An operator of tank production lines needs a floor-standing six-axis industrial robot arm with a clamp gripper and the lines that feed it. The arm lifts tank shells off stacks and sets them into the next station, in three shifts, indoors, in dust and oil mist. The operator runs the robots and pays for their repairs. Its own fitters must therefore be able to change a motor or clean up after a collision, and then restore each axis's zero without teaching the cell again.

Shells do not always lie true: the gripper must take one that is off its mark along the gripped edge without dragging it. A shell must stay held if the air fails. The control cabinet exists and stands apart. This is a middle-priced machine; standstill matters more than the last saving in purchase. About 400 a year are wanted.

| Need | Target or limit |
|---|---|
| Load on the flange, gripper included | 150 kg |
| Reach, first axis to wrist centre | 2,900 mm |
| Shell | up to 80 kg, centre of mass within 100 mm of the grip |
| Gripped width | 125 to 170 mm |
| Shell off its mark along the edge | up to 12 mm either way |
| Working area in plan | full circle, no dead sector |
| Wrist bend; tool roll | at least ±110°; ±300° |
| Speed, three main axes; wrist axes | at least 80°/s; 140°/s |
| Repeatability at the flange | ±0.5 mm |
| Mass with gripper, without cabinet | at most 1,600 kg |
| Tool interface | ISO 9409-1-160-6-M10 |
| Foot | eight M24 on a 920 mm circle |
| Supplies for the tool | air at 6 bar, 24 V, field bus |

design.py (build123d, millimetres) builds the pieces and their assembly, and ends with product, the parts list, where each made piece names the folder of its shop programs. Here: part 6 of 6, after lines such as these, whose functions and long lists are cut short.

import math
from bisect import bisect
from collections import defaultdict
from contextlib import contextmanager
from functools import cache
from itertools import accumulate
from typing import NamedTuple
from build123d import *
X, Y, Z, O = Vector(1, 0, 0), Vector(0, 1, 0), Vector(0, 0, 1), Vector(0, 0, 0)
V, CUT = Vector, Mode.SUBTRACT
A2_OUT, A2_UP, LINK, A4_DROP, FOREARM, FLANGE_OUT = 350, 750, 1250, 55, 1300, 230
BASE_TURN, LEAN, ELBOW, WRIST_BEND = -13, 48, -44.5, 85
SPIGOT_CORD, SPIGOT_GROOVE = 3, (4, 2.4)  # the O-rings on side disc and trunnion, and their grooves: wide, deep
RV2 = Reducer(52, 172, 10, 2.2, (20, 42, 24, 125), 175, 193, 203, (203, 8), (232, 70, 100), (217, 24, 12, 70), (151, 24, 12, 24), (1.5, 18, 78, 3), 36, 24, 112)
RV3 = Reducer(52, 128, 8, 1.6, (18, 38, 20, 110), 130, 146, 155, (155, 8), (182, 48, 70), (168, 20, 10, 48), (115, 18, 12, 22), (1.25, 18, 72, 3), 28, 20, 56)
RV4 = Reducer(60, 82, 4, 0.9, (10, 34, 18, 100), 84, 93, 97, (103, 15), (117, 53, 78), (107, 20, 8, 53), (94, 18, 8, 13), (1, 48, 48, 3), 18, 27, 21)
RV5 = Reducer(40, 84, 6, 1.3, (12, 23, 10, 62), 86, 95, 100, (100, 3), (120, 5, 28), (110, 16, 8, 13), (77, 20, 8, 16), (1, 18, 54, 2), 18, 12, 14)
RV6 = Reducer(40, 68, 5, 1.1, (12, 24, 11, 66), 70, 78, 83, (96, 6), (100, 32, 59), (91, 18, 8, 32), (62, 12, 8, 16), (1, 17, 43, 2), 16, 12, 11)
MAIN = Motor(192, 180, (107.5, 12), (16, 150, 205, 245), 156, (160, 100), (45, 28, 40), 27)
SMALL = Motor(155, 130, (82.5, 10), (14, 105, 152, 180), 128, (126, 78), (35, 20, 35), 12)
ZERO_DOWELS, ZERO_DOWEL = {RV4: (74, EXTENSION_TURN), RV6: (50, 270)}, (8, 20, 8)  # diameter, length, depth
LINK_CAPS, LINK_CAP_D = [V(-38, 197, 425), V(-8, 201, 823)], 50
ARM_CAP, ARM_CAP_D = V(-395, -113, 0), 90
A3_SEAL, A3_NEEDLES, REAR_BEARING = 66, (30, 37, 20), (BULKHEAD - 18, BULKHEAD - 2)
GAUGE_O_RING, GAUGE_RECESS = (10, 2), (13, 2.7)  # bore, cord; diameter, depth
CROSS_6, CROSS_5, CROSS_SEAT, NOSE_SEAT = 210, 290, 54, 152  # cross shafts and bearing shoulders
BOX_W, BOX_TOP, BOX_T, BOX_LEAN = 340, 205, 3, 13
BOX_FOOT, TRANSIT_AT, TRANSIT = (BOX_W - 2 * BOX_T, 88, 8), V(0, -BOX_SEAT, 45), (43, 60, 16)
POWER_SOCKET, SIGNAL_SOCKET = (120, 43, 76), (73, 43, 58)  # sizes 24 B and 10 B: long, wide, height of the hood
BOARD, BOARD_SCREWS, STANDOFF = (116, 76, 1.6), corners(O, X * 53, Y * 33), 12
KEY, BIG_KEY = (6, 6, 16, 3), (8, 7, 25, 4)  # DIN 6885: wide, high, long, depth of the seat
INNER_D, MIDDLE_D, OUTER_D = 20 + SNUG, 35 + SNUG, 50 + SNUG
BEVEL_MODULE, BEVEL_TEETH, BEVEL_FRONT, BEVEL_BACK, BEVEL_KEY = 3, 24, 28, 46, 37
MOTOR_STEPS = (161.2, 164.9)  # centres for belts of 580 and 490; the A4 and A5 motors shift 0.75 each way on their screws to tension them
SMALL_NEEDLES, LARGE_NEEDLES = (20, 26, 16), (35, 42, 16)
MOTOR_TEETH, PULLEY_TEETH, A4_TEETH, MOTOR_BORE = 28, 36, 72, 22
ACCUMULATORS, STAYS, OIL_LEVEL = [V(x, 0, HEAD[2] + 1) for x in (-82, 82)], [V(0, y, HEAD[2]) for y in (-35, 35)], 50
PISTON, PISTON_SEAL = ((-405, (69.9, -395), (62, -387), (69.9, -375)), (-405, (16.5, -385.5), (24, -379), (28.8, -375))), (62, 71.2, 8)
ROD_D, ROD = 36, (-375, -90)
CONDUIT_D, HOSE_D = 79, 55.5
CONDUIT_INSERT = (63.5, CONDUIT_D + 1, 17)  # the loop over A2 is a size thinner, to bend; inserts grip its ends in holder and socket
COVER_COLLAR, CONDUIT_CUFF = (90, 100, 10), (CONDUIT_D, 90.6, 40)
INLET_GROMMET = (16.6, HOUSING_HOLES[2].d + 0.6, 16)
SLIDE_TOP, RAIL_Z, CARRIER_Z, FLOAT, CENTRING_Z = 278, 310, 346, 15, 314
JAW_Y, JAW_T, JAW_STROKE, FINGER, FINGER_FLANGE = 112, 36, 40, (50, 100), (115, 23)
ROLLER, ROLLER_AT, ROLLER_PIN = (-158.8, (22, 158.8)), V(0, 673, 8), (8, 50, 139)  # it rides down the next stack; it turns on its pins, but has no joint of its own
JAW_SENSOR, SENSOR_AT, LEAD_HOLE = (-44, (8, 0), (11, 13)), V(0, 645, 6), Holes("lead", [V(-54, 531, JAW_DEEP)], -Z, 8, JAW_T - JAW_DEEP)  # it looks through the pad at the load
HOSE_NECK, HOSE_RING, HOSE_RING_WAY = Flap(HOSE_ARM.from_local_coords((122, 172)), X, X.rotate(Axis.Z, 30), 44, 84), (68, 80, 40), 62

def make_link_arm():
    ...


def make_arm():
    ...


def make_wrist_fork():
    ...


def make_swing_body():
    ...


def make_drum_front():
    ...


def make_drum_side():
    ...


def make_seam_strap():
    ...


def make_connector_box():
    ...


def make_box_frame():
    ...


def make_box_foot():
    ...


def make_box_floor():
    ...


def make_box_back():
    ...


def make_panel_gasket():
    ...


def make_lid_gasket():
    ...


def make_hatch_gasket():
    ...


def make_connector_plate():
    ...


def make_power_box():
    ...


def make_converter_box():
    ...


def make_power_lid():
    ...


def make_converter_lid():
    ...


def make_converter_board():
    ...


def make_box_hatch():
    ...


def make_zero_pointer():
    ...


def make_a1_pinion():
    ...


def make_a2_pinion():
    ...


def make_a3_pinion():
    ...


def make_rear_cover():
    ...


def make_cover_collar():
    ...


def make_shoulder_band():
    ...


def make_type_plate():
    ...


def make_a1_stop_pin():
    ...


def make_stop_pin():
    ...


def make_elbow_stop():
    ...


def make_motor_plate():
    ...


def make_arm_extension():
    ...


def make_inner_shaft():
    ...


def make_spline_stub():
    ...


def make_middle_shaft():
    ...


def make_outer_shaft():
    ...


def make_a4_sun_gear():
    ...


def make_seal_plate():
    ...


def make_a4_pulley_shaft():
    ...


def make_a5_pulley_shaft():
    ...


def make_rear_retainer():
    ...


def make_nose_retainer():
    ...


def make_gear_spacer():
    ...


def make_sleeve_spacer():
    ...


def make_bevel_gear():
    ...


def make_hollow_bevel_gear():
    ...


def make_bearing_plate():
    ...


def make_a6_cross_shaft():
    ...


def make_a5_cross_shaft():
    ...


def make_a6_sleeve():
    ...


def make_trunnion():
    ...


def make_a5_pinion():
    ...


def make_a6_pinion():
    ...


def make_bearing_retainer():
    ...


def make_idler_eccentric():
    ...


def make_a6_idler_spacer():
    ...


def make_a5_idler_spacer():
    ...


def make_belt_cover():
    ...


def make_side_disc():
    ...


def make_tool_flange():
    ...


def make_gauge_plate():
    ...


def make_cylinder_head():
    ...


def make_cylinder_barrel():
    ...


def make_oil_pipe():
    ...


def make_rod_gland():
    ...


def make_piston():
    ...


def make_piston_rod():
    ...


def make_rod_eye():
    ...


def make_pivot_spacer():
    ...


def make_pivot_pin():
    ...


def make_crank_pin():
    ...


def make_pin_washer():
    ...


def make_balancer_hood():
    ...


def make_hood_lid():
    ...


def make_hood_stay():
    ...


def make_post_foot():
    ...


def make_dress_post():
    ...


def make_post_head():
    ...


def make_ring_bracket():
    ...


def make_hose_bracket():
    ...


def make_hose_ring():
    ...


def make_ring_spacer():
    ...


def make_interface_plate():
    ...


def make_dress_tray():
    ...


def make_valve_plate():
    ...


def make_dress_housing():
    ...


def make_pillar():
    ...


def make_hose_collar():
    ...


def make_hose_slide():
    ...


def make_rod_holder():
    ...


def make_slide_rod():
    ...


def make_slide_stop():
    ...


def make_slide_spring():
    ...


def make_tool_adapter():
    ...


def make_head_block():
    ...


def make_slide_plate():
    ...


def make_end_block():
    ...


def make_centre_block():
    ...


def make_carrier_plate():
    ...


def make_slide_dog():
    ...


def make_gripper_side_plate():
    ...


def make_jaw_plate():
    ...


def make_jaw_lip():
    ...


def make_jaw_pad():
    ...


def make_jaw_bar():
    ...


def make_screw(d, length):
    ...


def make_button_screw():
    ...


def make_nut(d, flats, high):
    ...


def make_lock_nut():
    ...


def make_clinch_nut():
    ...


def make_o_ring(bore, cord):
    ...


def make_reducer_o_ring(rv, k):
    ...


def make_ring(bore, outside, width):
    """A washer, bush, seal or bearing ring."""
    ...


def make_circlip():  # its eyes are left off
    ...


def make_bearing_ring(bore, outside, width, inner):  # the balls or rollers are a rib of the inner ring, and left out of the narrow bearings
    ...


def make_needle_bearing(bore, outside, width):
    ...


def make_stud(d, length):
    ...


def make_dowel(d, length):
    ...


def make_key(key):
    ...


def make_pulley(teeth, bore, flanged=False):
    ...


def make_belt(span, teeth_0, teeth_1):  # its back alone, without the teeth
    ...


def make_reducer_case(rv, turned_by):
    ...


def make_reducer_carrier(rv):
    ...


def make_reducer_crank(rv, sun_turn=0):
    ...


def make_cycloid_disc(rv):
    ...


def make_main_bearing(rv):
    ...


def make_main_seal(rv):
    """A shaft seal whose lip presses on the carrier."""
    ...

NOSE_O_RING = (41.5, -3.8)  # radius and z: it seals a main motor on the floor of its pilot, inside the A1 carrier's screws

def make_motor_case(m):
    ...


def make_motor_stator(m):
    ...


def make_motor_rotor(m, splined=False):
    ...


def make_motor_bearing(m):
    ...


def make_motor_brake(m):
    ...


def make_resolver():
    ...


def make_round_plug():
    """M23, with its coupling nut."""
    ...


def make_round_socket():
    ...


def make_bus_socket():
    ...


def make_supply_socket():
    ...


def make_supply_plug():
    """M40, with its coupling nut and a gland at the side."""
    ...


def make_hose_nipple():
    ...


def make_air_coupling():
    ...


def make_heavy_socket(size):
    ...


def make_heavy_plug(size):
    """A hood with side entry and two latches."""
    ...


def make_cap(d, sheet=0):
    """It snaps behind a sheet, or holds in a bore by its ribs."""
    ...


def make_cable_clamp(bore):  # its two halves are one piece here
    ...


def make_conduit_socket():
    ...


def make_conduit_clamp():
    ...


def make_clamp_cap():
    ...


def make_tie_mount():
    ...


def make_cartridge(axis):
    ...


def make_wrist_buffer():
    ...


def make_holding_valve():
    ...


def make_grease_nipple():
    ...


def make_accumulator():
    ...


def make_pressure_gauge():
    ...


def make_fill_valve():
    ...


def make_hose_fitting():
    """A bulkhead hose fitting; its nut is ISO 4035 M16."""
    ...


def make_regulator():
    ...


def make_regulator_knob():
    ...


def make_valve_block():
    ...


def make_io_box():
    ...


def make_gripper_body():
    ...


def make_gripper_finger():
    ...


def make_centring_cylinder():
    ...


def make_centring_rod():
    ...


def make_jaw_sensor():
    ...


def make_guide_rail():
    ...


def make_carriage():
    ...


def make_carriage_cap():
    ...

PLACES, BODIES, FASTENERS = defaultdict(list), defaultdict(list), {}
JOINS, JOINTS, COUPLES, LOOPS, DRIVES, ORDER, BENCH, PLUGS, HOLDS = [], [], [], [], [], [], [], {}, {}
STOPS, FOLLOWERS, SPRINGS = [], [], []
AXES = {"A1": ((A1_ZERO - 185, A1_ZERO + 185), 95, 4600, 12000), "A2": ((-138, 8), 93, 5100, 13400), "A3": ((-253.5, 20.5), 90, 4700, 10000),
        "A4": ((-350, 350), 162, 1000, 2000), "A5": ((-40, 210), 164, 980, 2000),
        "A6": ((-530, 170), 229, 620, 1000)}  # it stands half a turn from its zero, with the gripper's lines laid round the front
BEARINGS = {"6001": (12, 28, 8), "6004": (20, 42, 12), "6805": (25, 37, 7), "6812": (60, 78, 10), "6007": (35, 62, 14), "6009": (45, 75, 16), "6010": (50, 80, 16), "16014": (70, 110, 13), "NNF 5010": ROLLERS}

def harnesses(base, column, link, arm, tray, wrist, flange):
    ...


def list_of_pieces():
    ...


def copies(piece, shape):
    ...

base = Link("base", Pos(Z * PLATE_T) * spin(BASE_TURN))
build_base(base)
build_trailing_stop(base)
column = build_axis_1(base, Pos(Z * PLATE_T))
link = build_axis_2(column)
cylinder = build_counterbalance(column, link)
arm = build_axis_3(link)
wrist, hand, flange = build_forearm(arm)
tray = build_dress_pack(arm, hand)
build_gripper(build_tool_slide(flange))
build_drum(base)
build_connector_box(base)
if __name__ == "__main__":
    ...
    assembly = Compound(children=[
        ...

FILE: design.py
        *copies("A1 stop pin", make_a1_stop_pin()),  # A1 stop pin
        *copies("Conduit clamp", make_conduit_clamp()),  # Conduit clamp
        *copies("Clamp cap", make_clamp_cap()),  # Clamp cap
        *copies("Screw M6x25", make_screw(6, 25)),  # Screw M6x25
        *copies("Washer M16", make_ring(17, 28, 2.5)),  # Washer M16
        *copies("Screw M16x85", make_screw(16, 85)),  # Screw M16x85
        *copies("A1 gauge cartridge", make_cartridge("A1")),  # A1 gauge cartridge
        *copies("Cable clamp 43", make_cable_clamp(43)),  # Cable clamp 43
        *copies("Screw M6x70", make_screw(6, 70)),  # Screw M6x70
        *copies("Main motor case", make_motor_case(MAIN)),  # Main motor case
        *copies("Main motor stator", make_motor_stator(MAIN)),  # Main motor stator
        *copies("Main motor rotor", make_motor_rotor(MAIN)),  # Main motor rotor
        *copies("Main motor O-ring", make_o_ring(2 * NOSE_O_RING[0] - 3, 3)),  # Main motor O-ring
        *copies("Main motor bearing", make_motor_bearing(MAIN)),  # Main motor bearing
        *copies("Main motor brake", make_motor_brake(MAIN)),  # Main motor brake
        *copies("Main motor resolver", make_resolver()),  # Main motor resolver
        *copies("Round plug", make_round_plug()),  # Round plug
        *copies("A1 pinion", make_a1_pinion()),  # A1 pinion
        *copies("Bearing 6009 inner ring", make_bearing_ring(*BEARINGS["6009"], inner=True)),  # Bearing 6009 inner ring
        *copies("Bearing 6009 outer ring", make_bearing_ring(*BEARINGS["6009"], inner=False)),  # Bearing 6009 outer ring
        *copies("Key 8x7x25", make_key(BIG_KEY)),  # Key 8x7x25
        *copies("Screw M12x35", make_screw(12, 35)),  # Screw M12x35
        *copies("Conduit socket", make_conduit_socket()),  # Conduit socket
        *copies("Rear cover", make_rear_cover()),  # Rear cover
        *copies("Cover collar", make_cover_collar()),  # Cover collar
        *copies("Conduit cuff", make_ring(*CONDUIT_CUFF)),  # Conduit cuff
        *copies("Conduit insert", make_ring(*CONDUIT_INSERT)),  # Conduit insert
        *copies("Painted screw M16x50", make_screw(16, 50)),  # Painted screw M16x50
        *copies("Type plate", make_type_plate()),  # Type plate
        *copies("Screw M3x6", make_screw(3, 6)),  # Screw M3x6
        *copies("Blanking screw", make_stud(16, 16)),  # Blanking screw
        *copies("Link arm", make_link_arm()),  # Link arm
        *copies("Stop pin", make_stop_pin()),  # Stop pin
        *copies("Elbow stop", make_elbow_stop()),  # Elbow stop
        *copies("Painted screw M12x35", make_screw(12, 35)),  # Painted screw M12x35
        *copies("Crank pin", make_crank_pin()),  # Crank pin
        *copies("Screw M12x30", make_screw(12, 30)),  # Screw M12x30
        *copies("Link cap", make_cap(LINK_CAP_D)),  # Link cap
        *copies("A2 reducer case", make_reducer_case(RV2, LEAN)),  # A2 reducer case
        *copies("A2 reducer carrier", make_reducer_carrier(RV2)),  # A2 reducer carrier
        *copies("A2 main seal", make_main_seal(RV2)),  # A2 main seal
        *copies("A2 main bearing", make_main_bearing(RV2)),  # A2 main bearing
        *copies("A2 carrier O-ring", make_reducer_o_ring(RV2, 0)),  # A2 carrier O-ring
        *copies("A2 case O-ring", make_reducer_o_ring(RV2, 1)),  # A2 case O-ring
        *copies("A2 crank", make_reducer_crank(RV2)),  # A2 crank
        *copies("A2 cycloid disc", make_cycloid_disc(RV2)),  # A2 cycloid disc
        *copies("Screw M12x55", make_screw(12, 55)),  # Screw M12x55
        *copies("Shoulder band", make_shoulder_band()),  # Shoulder band
        *copies("Button screw M6x12", make_button_screw()),  # Button screw M6x12
        *copies("Washer M12", make_ring(13, 24, 2.5)),  # Washer M12
        *copies("Screw M12x50", make_screw(12, 50)),  # Screw M12x50
        *copies("A2 gauge cartridge", make_cartridge("A2")),  # A2 gauge cartridge
        *copies("A2 pinion", make_a2_pinion()),  # A2 pinion
        *copies("Cable grommet", make_ring(34.5, CONDUIT_D + 1, 32)),  # Cable grommet
        *copies("Pivot pin", make_pivot_pin()),  # Pivot pin
        *copies("Cylinder barrel", make_cylinder_barrel()),  # Cylinder barrel
        *copies("Oil pipe", make_oil_pipe()),  # Oil pipe
        *copies("Cylinder head", make_cylinder_head()),  # Cylinder head
        *copies("Bearing NNF 5010 inner ring", make_bearing_ring(*BEARINGS["NNF 5010"], inner=True)),  # Bearing NNF 5010 inner ring
        *copies("Bearing NNF 5010 outer ring", make_bearing_ring(*BEARINGS["NNF 5010"], inner=False)),  # Bearing NNF 5010 outer ring
        *copies("Pivot spacer", make_pivot_spacer()),  # Pivot spacer
        *copies("Grease nipple", make_grease_nipple()),  # Grease nipple
        *copies("Accumulator", make_accumulator()),  # Accumulator
        *copies("Pressure gauge", make_pressure_gauge()),  # Pressure gauge
        *copies("Fill valve", make_fill_valve()),  # Fill valve
        *copies("Piston", make_piston()),  # Piston
        *copies("Piston O-ring", make_o_ring(24, 3)),  # Piston O-ring
        *copies("Piston rod", make_piston_rod()),  # Piston rod
        *copies("Piston seal", make_ring(*PISTON_SEAL)),  # Piston seal
        *copies("Screw M16x55", make_screw(16, 55)),  # Screw M16x55
        *copies("Rod gland", make_rod_gland()),  # Rod gland
        *copies("Rod seal", make_ring(ROD_D - 1.4, 46.3, 10)),  # Rod seal
        *copies("Gland O-ring", make_o_ring(63, 4)),  # Gland O-ring
        *copies("Screw M8x30", make_screw(8, 30)),  # Screw M8x30
        *copies("Stud M24x55", make_stud(24, 55)),  # Stud M24x55
        *copies("Rod eye", make_rod_eye()),  # Rod eye
        *copies("Stud M8x25", make_stud(8, 25)),  # Stud M8x25
        *copies("Hood stay", make_hood_stay()),  # Hood stay
        *copies("Pin washer", make_pin_washer()),  # Pin washer
        *copies("Screw M12x25", make_screw(12, 25)),  # Screw M12x25
        *copies("Balancer hood", make_balancer_hood()),  # Balancer hood
        *copies("Hood lid", make_hood_lid()),  # Hood lid
        *copies("Screw M8x20", make_screw(8, 20)),  # Screw M8x20
        *copies("Arm", make_arm()),  # Arm
        *copies("Needle bearing HK 3020", make_needle_bearing(*A3_NEEDLES)),  # Needle bearing HK 3020
        *copies("A3 pinion seal", make_ring(28.4, 47.3, 7)),  # A3 pinion seal
        *copies("Arm cap", make_cap(ARM_CAP_D)),  # Arm cap
        *copies("A3 reducer case", make_reducer_case(RV3, -ELBOW)),  # A3 reducer case
        *copies("A3 reducer carrier", make_reducer_carrier(RV3)),  # A3 reducer carrier
        *copies("A3 main seal", make_main_seal(RV3)),  # A3 main seal
        *copies("A3 main bearing", make_main_bearing(RV3)),  # A3 main bearing
        *copies("A3 carrier O-ring", make_reducer_o_ring(RV3, 0)),  # A3 carrier O-ring
        *copies("A3 case O-ring", make_reducer_o_ring(RV3, 1)),  # A3 case O-ring
        *copies("A3 crank", make_reducer_crank(RV3)),  # A3 crank
        *copies("A3 cycloid disc", make_cycloid_disc(RV3)),  # A3 cycloid disc
        *copies("Screw M10x45", make_screw(10, 45)),  # Screw M10x45
        *copies("A3 gauge cartridge", make_cartridge("A3")),  # A3 gauge cartridge
        *copies("A3 pinion", make_a3_pinion()),  # A3 pinion
        *copies("Stud M10x40", make_stud(10, 40)),  # Stud M10x40
        *copies("Arm extension", make_arm_extension()),  # Arm extension
        *copies("Nut M10", make_nut(10, 16, 8.4)),  # Nut M10
        *copies("Seal plate", make_seal_plate()),  # Seal plate
        *copies("A4 shaft seal", make_ring(62.6, 85.3, 10)),  # A4 shaft seal
        *copies("Bearing 6812 inner ring", make_bearing_ring(*BEARINGS["6812"], inner=True)),  # Bearing 6812 inner ring
        *copies("Bearing 6812 outer ring", make_bearing_ring(*BEARINGS["6812"], inner=False)),  # Bearing 6812 outer ring
        *copies("A4 reducer case", make_reducer_case(RV4, 0)),  # A4 reducer case
        *copies("A4 reducer carrier", make_reducer_carrier(RV4)),  # A4 reducer carrier
        *copies("A4 main seal", make_main_seal(RV4)),  # A4 main seal
        *copies("A4 main bearing", make_main_bearing(RV4)),  # A4 main bearing
        *copies("A4 carrier O-ring", make_reducer_o_ring(RV4, 0)),  # A4 carrier O-ring
        *copies("A4 case O-ring", make_reducer_o_ring(RV4, 1)),  # A4 case O-ring
        *copies("A4 crank", make_reducer_crank(RV4)),  # A4 crank
        *copies("A4 cycloid disc", make_cycloid_disc(RV4)),  # A4 cycloid disc
        *copies("Zero dowel", make_dowel(*ZERO_DOWEL[:2])),  # Zero dowel
        *copies("Screw M8x40", make_screw(8, 40)),  # Screw M8x40
        *copies("Gauge plate", make_gauge_plate()),  # Gauge plate
        *copies("Gauge O-ring", make_o_ring(*GAUGE_O_RING)),  # Gauge O-ring
        *copies("Screw M5x12", make_screw(5, 12)),  # Screw M5x12
        *copies("A4 gauge cartridge", make_cartridge("A4")),  # A4 gauge cartridge
        *copies("Outer shaft", make_outer_shaft()),  # Outer shaft
        *copies("Needle bearing HK 3516", make_needle_bearing(*LARGE_NEEDLES)),  # Needle bearing HK 3516
        *copies("A4 sun gear", make_a4_sun_gear()),  # A4 sun gear
        *copies("Set screw M6x10", make_stud(6, 10)),  # Set screw M6x10
        *copies("Set screw M6x8", make_stud(6, 8)),  # Set screw M6x8
        *copies("Circlip 50", make_circlip()),  # Circlip 50
        *copies("Bearing 6010 inner ring", make_bearing_ring(*BEARINGS["6010"], inner=True)),  # Bearing 6010 inner ring
        *copies("Bearing 6010 outer ring", make_bearing_ring(*BEARINGS["6010"], inner=False)),  # Bearing 6010 outer ring
        *copies("Key 6x6x16", make_key(KEY)),  # Key 6x6x16
        *copies("Rear retainer", make_rear_retainer()),  # Rear retainer
        *copies("A4 pulley", make_pulley(A4_TEETH, OUTER_D, flanged=True)),  # A4 pulley
        *copies("Wrist fork", make_wrist_fork()),  # Wrist fork
        *copies("Wrist buffer", make_wrist_buffer()),  # Wrist buffer
        *copies("Inner shaft", make_inner_shaft()),  # Inner shaft
        *copies("Spline stub", make_spline_stub()),  # Spline stub
        *copies("Bevel gear", make_bevel_gear()),  # Bevel gear
        *copies("Bearing 6004 inner ring", make_bearing_ring(*BEARINGS["6004"], inner=True)),  # Bearing 6004 inner ring
        *copies("Bearing 6004 outer ring", make_bearing_ring(*BEARINGS["6004"], inner=False)),  # Bearing 6004 outer ring
        *copies("A6 cross shaft", make_a6_cross_shaft()),  # A6 cross shaft
        *copies("Gear spacer", make_gear_spacer()),  # Gear spacer
        *copies("Cross shaft seal", make_ring(23.6, 42.3, 7)),  # Cross shaft seal
        *copies("A5 cross shaft", make_a5_cross_shaft()),  # A5 cross shaft
        *copies("Middle shaft", make_middle_shaft()),  # Middle shaft
        *copies("Steady bush", make_ring(20.1, 25, 20)),  # Steady bush
        *copies("Needle bearing HK 2016", make_needle_bearing(*SMALL_NEEDLES)),  # Needle bearing HK 2016
        *copies("Bearing plate", make_bearing_plate()),  # Bearing plate
        *copies("Bearing 6007 inner ring", make_bearing_ring(*BEARINGS["6007"], inner=True)),  # Bearing 6007 inner ring
        *copies("Bearing 6007 outer ring", make_bearing_ring(*BEARINGS["6007"], inner=False)),  # Bearing 6007 outer ring
        *copies("Hollow bevel gear", make_hollow_bevel_gear()),  # Hollow bevel gear
        *copies("Swing body", make_swing_body()),  # Swing body
        *copies("A6 pinion", make_a6_pinion()),  # A6 pinion
        *copies("Nose retainer", make_nose_retainer()),  # Nose retainer
        *copies("Screw M5x8", make_screw(5, 8)),  # Screw M5x8
        *copies("A6 reducer case", make_reducer_case(RV6, 0)),  # A6 reducer case
        *copies("A6 reducer carrier", make_reducer_carrier(RV6)),  # A6 reducer carrier
        *copies("A6 main seal", make_main_seal(RV6)),  # A6 main seal
        *copies("A6 main bearing", make_main_bearing(RV6)),  # A6 main bearing
        *copies("A6 carrier O-ring", make_reducer_o_ring(RV6, 0)),  # A6 carrier O-ring
        *copies("A6 case O-ring", make_reducer_o_ring(RV6, 1)),  # A6 case O-ring
        *copies("A6 crank", make_reducer_crank(RV6, -180 / BEVEL_TEETH)),  # A6 crank
        *copies("A6 cycloid disc", make_cycloid_disc(RV6)),  # A6 cycloid disc
        *copies("Tool flange", make_tool_flange()),  # Tool flange
        *copies("A5 reducer case", make_reducer_case(RV5, -90 - WRIST_BEND)),  # A5 reducer case
        *copies("A5 reducer carrier", make_reducer_carrier(RV5)),  # A5 reducer carrier
        *copies("A5 main seal", make_main_seal(RV5)),  # A5 main seal
        *copies("A5 main bearing", make_main_bearing(RV5)),  # A5 main bearing
        *copies("A5 carrier O-ring", make_reducer_o_ring(RV5, 0)),  # A5 carrier O-ring
        *copies("A5 case O-ring", make_reducer_o_ring(RV5, 1)),  # A5 case O-ring
        *copies("A5 crank", make_reducer_crank(RV5)),  # A5 crank
        *copies("A5 cycloid disc", make_cycloid_disc(RV5)),  # A5 cycloid disc
        *copies("A6 gauge cartridge", make_cartridge("A6")),  # A6 gauge cartridge
        *copies("Trunnion", make_trunnion()),  # Trunnion
        *copies("Trunnion O-ring", make_o_ring(72, SPIGOT_CORD)),  # Trunnion O-ring
        *copies("A6 sleeve", make_a6_sleeve()),  # A6 sleeve
        *copies("Sleeve spacer", make_sleeve_spacer()),  # Sleeve spacer
        *copies("Sleeve seal", make_ring(33.8, 47.3, 7)),  # Sleeve seal
        *copies("Bearing 16014 inner ring", make_bearing_ring(*BEARINGS["16014"], inner=True)),  # Bearing 16014 inner ring
        *copies("Bearing 16014 outer ring", make_bearing_ring(*BEARINGS["16014"], inner=False)),  # Bearing 16014 outer ring
        *copies("Sleeve pulley", make_pulley(PULLEY_TEETH, MIDDLE_D, flanged=True)),  # Sleeve pulley
        *copies("Bearing retainer", make_bearing_retainer()),  # Bearing retainer
        *copies("Wrist pulley", make_pulley(PULLEY_TEETH, INNER_D)),  # Wrist pulley
        *copies("A6 wrist belt", make_belt(CROSS_6, PULLEY_TEETH, PULLEY_TEETH)),  # A6 wrist belt
        *copies("A5 pinion", make_a5_pinion()),  # A5 pinion
        *copies("Flanged wrist pulley", make_pulley(PULLEY_TEETH, INNER_D, flanged=True)),  # Flanged wrist pulley
        *copies("A5 wrist belt", make_belt(CROSS_5, PULLEY_TEETH, PULLEY_TEETH)),  # A5 wrist belt
        *copies("A6 idler spacer", make_a6_idler_spacer()),  # A6 idler spacer
        *copies("Idler eccentric", make_idler_eccentric()),  # Idler eccentric
        *copies("Bearing 6805 inner ring", make_bearing_ring(*BEARINGS["6805"], inner=True)),  # Bearing 6805 inner ring
        *copies("Bearing 6805 outer ring", make_bearing_ring(*BEARINGS["6805"], inner=False)),  # Bearing 6805 outer ring
        *copies("Screw M6x35", make_screw(6, 35)),  # Screw M6x35
        *copies("A5 idler spacer", make_a5_idler_spacer()),  # A5 idler spacer
        *copies("Screw M6x60", make_screw(6, 60)),  # Screw M6x60
        *copies("Bearing 6001 inner ring", make_bearing_ring(*BEARINGS["6001"], inner=True)),  # Bearing 6001 inner ring
        *copies("Bearing 6001 outer ring", make_bearing_ring(*BEARINGS["6001"], inner=False)),  # Bearing 6001 outer ring
        *copies("Belt cover", make_belt_cover()),  # Belt cover
        *copies("Painted screw M5x20", make_screw(5, 20)),  # Painted screw M5x20
        *copies("Cheek dowel", make_dowel(6, 60)),  # Cheek dowel
        *copies("Side disc", make_side_disc()),  # Side disc
        *copies("Side disc O-ring", make_o_ring(124, SPIGOT_CORD)),  # Side disc O-ring
        *copies("Screw M8x70", make_screw(8, 70)),  # Screw M8x70
        *copies("A5 gauge cartridge", make_cartridge("A5")),  # A5 gauge cartridge
        *copies("Painted screw M8x20", make_screw(8, 20)),  # Painted screw M8x20
        *copies("A4 motor belt", make_belt(MOTOR_STEPS[0], A4_TEETH, MOTOR_TEETH)),  # A4 motor belt
        *copies("A5 motor belt", make_belt(MOTOR_STEPS[1], PULLEY_TEETH, MOTOR_TEETH)),  # A5 motor belt
        *copies("Motor plate", make_motor_plate()),  # Motor plate
        *copies("Wrist motor case", make_motor_case(SMALL)),  # Wrist motor case
        *copies("Wrist motor stator", make_motor_stator(SMALL)),  # Wrist motor stator
        *copies("Wrist motor rotor", make_motor_rotor(SMALL)),  # Wrist motor rotor
        *copies("A6 motor rotor", make_motor_rotor(SMALL, splined=True)),  # A6 motor rotor
        *copies("Wrist motor bearing", make_motor_bearing(SMALL)),  # Wrist motor bearing
        *copies("Wrist motor brake", make_motor_brake(SMALL)),  # Wrist motor brake
        *copies("Wrist motor resolver", make_resolver()),  # Wrist motor resolver
        *copies("Screw M10x30", make_screw(10, 30)),  # Screw M10x30
        *copies("A4 pulley shaft", make_a4_pulley_shaft()),  # A4 pulley shaft
        *copies("Motor pulley", make_pulley(MOTOR_TEETH, MOTOR_BORE)),  # Motor pulley
        *copies("A5 pulley shaft", make_a5_pulley_shaft()),  # A5 pulley shaft
        *copies("Post foot", make_post_foot()),  # Post foot
        *copies("Dress post", make_dress_post()),  # Dress post
        *copies("Post head", make_post_head()),  # Post head
        *copies("Ring bracket", make_ring_bracket()),  # Ring bracket
        *copies("Cable clamp 30", make_cable_clamp(30)),  # Cable clamp 30
        *copies("Screw M6x40", make_screw(6, 40)),  # Screw M6x40
        *copies("Interface plate", make_interface_plate()),  # Interface plate
        *copies("Hose nipple", make_hose_nipple()),  # Hose nipple
        *copies("Bus socket", make_bus_socket()),  # Bus socket
        *copies("Supply socket", make_supply_socket()),  # Supply socket
        *copies("Supply plug", make_supply_plug()),  # Supply plug
        *copies("Air coupling", make_air_coupling()),  # Air coupling
        *copies("Screw M8x16", make_screw(8, 16)),  # Screw M8x16
        *copies("Hose fitting", make_hose_fitting()),  # Hose fitting
        *copies("Air bulkhead", make_hose_fitting()),  # Air bulkhead
        *copies("Thin nut M16", make_nut(16, 24, 8)),  # Thin nut M16
        *copies("Screw M8x25", make_screw(8, 25)),  # Screw M8x25
        *copies("Dress tray", make_dress_tray()),  # Dress tray
        *copies("Screw M8x12", make_screw(8, 12)),  # Screw M8x12
        *copies("Pillar", make_pillar()),  # Pillar
        *copies("Hose collar", make_hose_collar()),  # Hose collar
        *copies("Slide rod", make_slide_rod()),  # Slide rod
        *copies("Slide spring", make_slide_spring()),  # Slide spring
        *copies("Hose slide", make_hose_slide()),  # Hose slide
        *copies("Slide stop", make_slide_stop()),  # Slide stop
        *copies("Rod holder", make_rod_holder()),  # Rod holder
        *copies("Dress housing", make_dress_housing()),  # Dress housing
        *copies("Washer M6", make_ring(6.4, 12, 1.6)),  # Washer M6
        *copies("Inlet grommet", make_ring(*INLET_GROMMET)),  # Inlet grommet
        *copies("Screw M6x20", make_screw(6, 20)),  # Screw M6x20
        *copies("Valve block", make_valve_block()),  # Valve block
        *copies("Field bus box", make_io_box()),  # Field bus box
        *copies("Screw M5x16", make_screw(5, 16)),  # Screw M5x16
        *copies("Lock nut M5", make_lock_nut()),  # Lock nut M5
        *copies("Valve plate", make_valve_plate()),  # Valve plate
        *copies("Regulator", make_regulator()),  # Regulator

        *copies("Regulator knob", make_regulator_knob()),  # Regulator knob
        *copies("Screw M5x20", make_screw(5, 20)),  # Screw M5x20
        *copies("Ring spacer", make_ring_spacer()),  # Ring spacer
        *copies("Hose bracket", make_hose_bracket()),  # Hose bracket
        *copies("Hose ring", make_hose_ring()),  # Hose ring
        *copies("Screw M10x140", make_screw(10, 140)),  # Screw M10x140
        *copies("Hose grommet", make_ring(HOSE_D, HOSE_RING[0] + 0.8, HOSE_RING[2])),  # Hose grommet
        *copies("Dowel", make_dowel(10, 24)),  # Dowel
        *copies("Tool adapter", make_tool_adapter()),  # Tool adapter
        *copies("Head block", make_head_block()),  # Head block
        *copies("Slide plate", make_slide_plate()),  # Slide plate
        *copies("Guide rail", make_guide_rail()),  # Guide rail
        *copies("Carriage", make_carriage()),  # Carriage
        *copies("Carriage cap", make_carriage_cap()),  # Carriage cap
        *copies("Slide dog", make_slide_dog()),  # Slide dog
        *copies("End block", make_end_block()),  # End block
        *copies("Centring cylinder", make_centring_cylinder()),  # Centring cylinder
        *copies("Centring rod", make_centring_rod()),  # Centring rod
        *copies("Tie mount", make_tie_mount()),  # Tie mount
        *copies("Centre block", make_centre_block()),  # Centre block
        *copies("Carrier plate", make_carrier_plate()),  # Carrier plate
        *copies("Gripper body", make_gripper_body()),  # Gripper body
        *copies("Gripper finger", make_gripper_finger()),  # Gripper finger
        *copies("Holding valve", make_holding_valve()),  # Holding valve
        *copies("Gripper side plate", make_gripper_side_plate()),  # Gripper side plate
        *copies("Screw M10x25", make_screw(10, 25)),  # Screw M10x25
        *copies("Jaw plate", make_jaw_plate()),  # Jaw plate
        *copies("Jaw lip", make_jaw_lip()),  # Jaw lip
        *copies("Jaw bar", make_jaw_bar()),  # Jaw bar
        *copies("Roller pin", make_dowel(*ROLLER_PIN[:2])),  # Roller pin
        *copies("Jaw sensor", make_jaw_sensor()),  # Jaw sensor
        *copies("Lead grommet", make_ring(3, LEAD_HOLE.d + 0.4, LEAD_HOLE.depth)),  # Lead grommet
        *copies("Jaw pad", make_jaw_pad()),  # Jaw pad
        *copies("Drum front", make_drum_front()),  # Drum front
        *copies("Drum side", make_drum_side()),  # Drum side
        *copies("Seam strap", make_seam_strap()),  # Seam strap
        *copies("Connector box", make_connector_box()),  # Connector box
        *copies("Clinch nut", make_clinch_nut()),  # Clinch nut
        *copies("Box back", make_box_back()),  # Box back
        *copies("Box foot", make_box_foot()),  # Box foot
        *copies("Box floor", make_box_floor()),  # Box floor
        *copies("Box frame", make_box_frame()),  # Box frame
        *copies("Zero pointer", make_zero_pointer()),  # Zero pointer
        *copies("Power box", make_power_box()),  # Power box
        *copies("Converter box", make_converter_box()),  # Converter box
        *copies("Cable transit", make_ring(TRANSIT[0], TRANSIT[1] + 2.4, TRANSIT[2])),  # Cable transit
        *copies("Earth screw M6x10", make_screw(6, 10)),  # Earth screw M6x10
        *copies("Power socket", make_heavy_socket(POWER_SOCKET)),  # Power socket
        *copies("Screw M4x8", make_screw(4, 8)),  # Screw M4x8
        *copies("Power plug", make_heavy_plug(POWER_SOCKET)),  # Power plug
        *copies("Round socket", make_round_socket()),  # Round socket
        *copies("Screw M3x8", make_screw(3, 8)),  # Screw M3x8
        *copies("Lid gasket", make_lid_gasket()),  # Lid gasket
        *copies("Power lid", make_power_lid()),  # Power lid
        *copies("Converter lid", make_converter_lid()),  # Converter lid
        *copies("Standoff", make_ring(3, 4.2, STANDOFF)),  # Standoff
        *copies("Converter board", make_converter_board()),  # Converter board
        *copies("Screw M5x110", make_screw(5, 110)),  # Screw M5x110
        *copies("Panel gasket", make_panel_gasket()),  # Panel gasket
        *copies("Connector plate", make_connector_plate()),  # Connector plate
        *copies("Signal socket", make_heavy_socket(SIGNAL_SOCKET)),  # Signal socket
        *copies("Signal plug", make_heavy_plug(SIGNAL_SOCKET)),  # Signal plug
        *copies("Blanking plug 40", make_cap(40, BOX_T)),  # Blanking plug 40
        *copies("Blanking plug 20", make_cap(20, BOX_T)),  # Blanking plug 20
        *copies("Screw M5x10", make_screw(5, 10)),  # Screw M5x10
        *copies("Hatch gasket", make_hatch_gasket()),  # Hatch gasket
        *copies("Box hatch", make_box_hatch()),  # Box hatch
    ])

    product = {
        "name": "Six-axis industrial robot, 150 kg, with clamp gripper", "yearly": 400,
        "pieces": list_of_pieces(), "bodies": dict(BODIES), "joins": JOINS, "joints": JOINTS, "couples": COUPLES, "loops": LOOPS,
        "stops": STOPS, "followers": FOLLOWERS, "springs": SPRINGS, "drives": DRIVES, "order": ORDER,
        "tools": [{"on": "Tool flange-1", "at": flange.point(Z * FLANGE_OUT), "payload_kg": 150}],
        "stands": False, "mounted": [copy for copy in BODIES["base"] if copy.startswith(("Floor plate", "Stud M24x60"))],
        "show": [{"move": {"A1": 40, "A2": -75, "A3": -25, "A5": 45, "A6": 0}, "seconds": 1.6}, {"move": {"jaw 1": JAW_STROKE, "jaw 2": JAW_STROKE, "tool slide": FLOAT}, "seconds": 0.5},
                 {"move": {"A1": -60, "A2": -50, "A3": -60, "A4": 60, "A5": 20, "A6": 60, "hose slide": 100, "tool slide": 0}, "seconds": 1.8}, {"move": {"jaw 1": 0, "jaw 2": 0}, "seconds": 0.5},
                 {"move": dict.fromkeys([*AXES, "hose slide"], 0), "seconds": 1.6}],
        "harnesses": harnesses(base, column, link, arm, tray, wrist, flange),
        "spec": {"grams": 1430000,
                 "mates": [["Tool flange-1", "PCD 160"], ["Base frame-1", "PCD 920"]],
                 "loads": [{"in": "Cylinder barrel-1", "bar": 175}, {"on": "Tool flange-1", "newtons": 1500, "way": [0, 0, -1], "at": flange.point(Z * FLANGE_OUT)}],
                 "flows": [{"of": "oil", "bar": 175, "in": cylinder.point(V(27, 0, 300)), "out": cylinder.point(at), "bore": 6} for at in ACCUMULATORS]},
    }
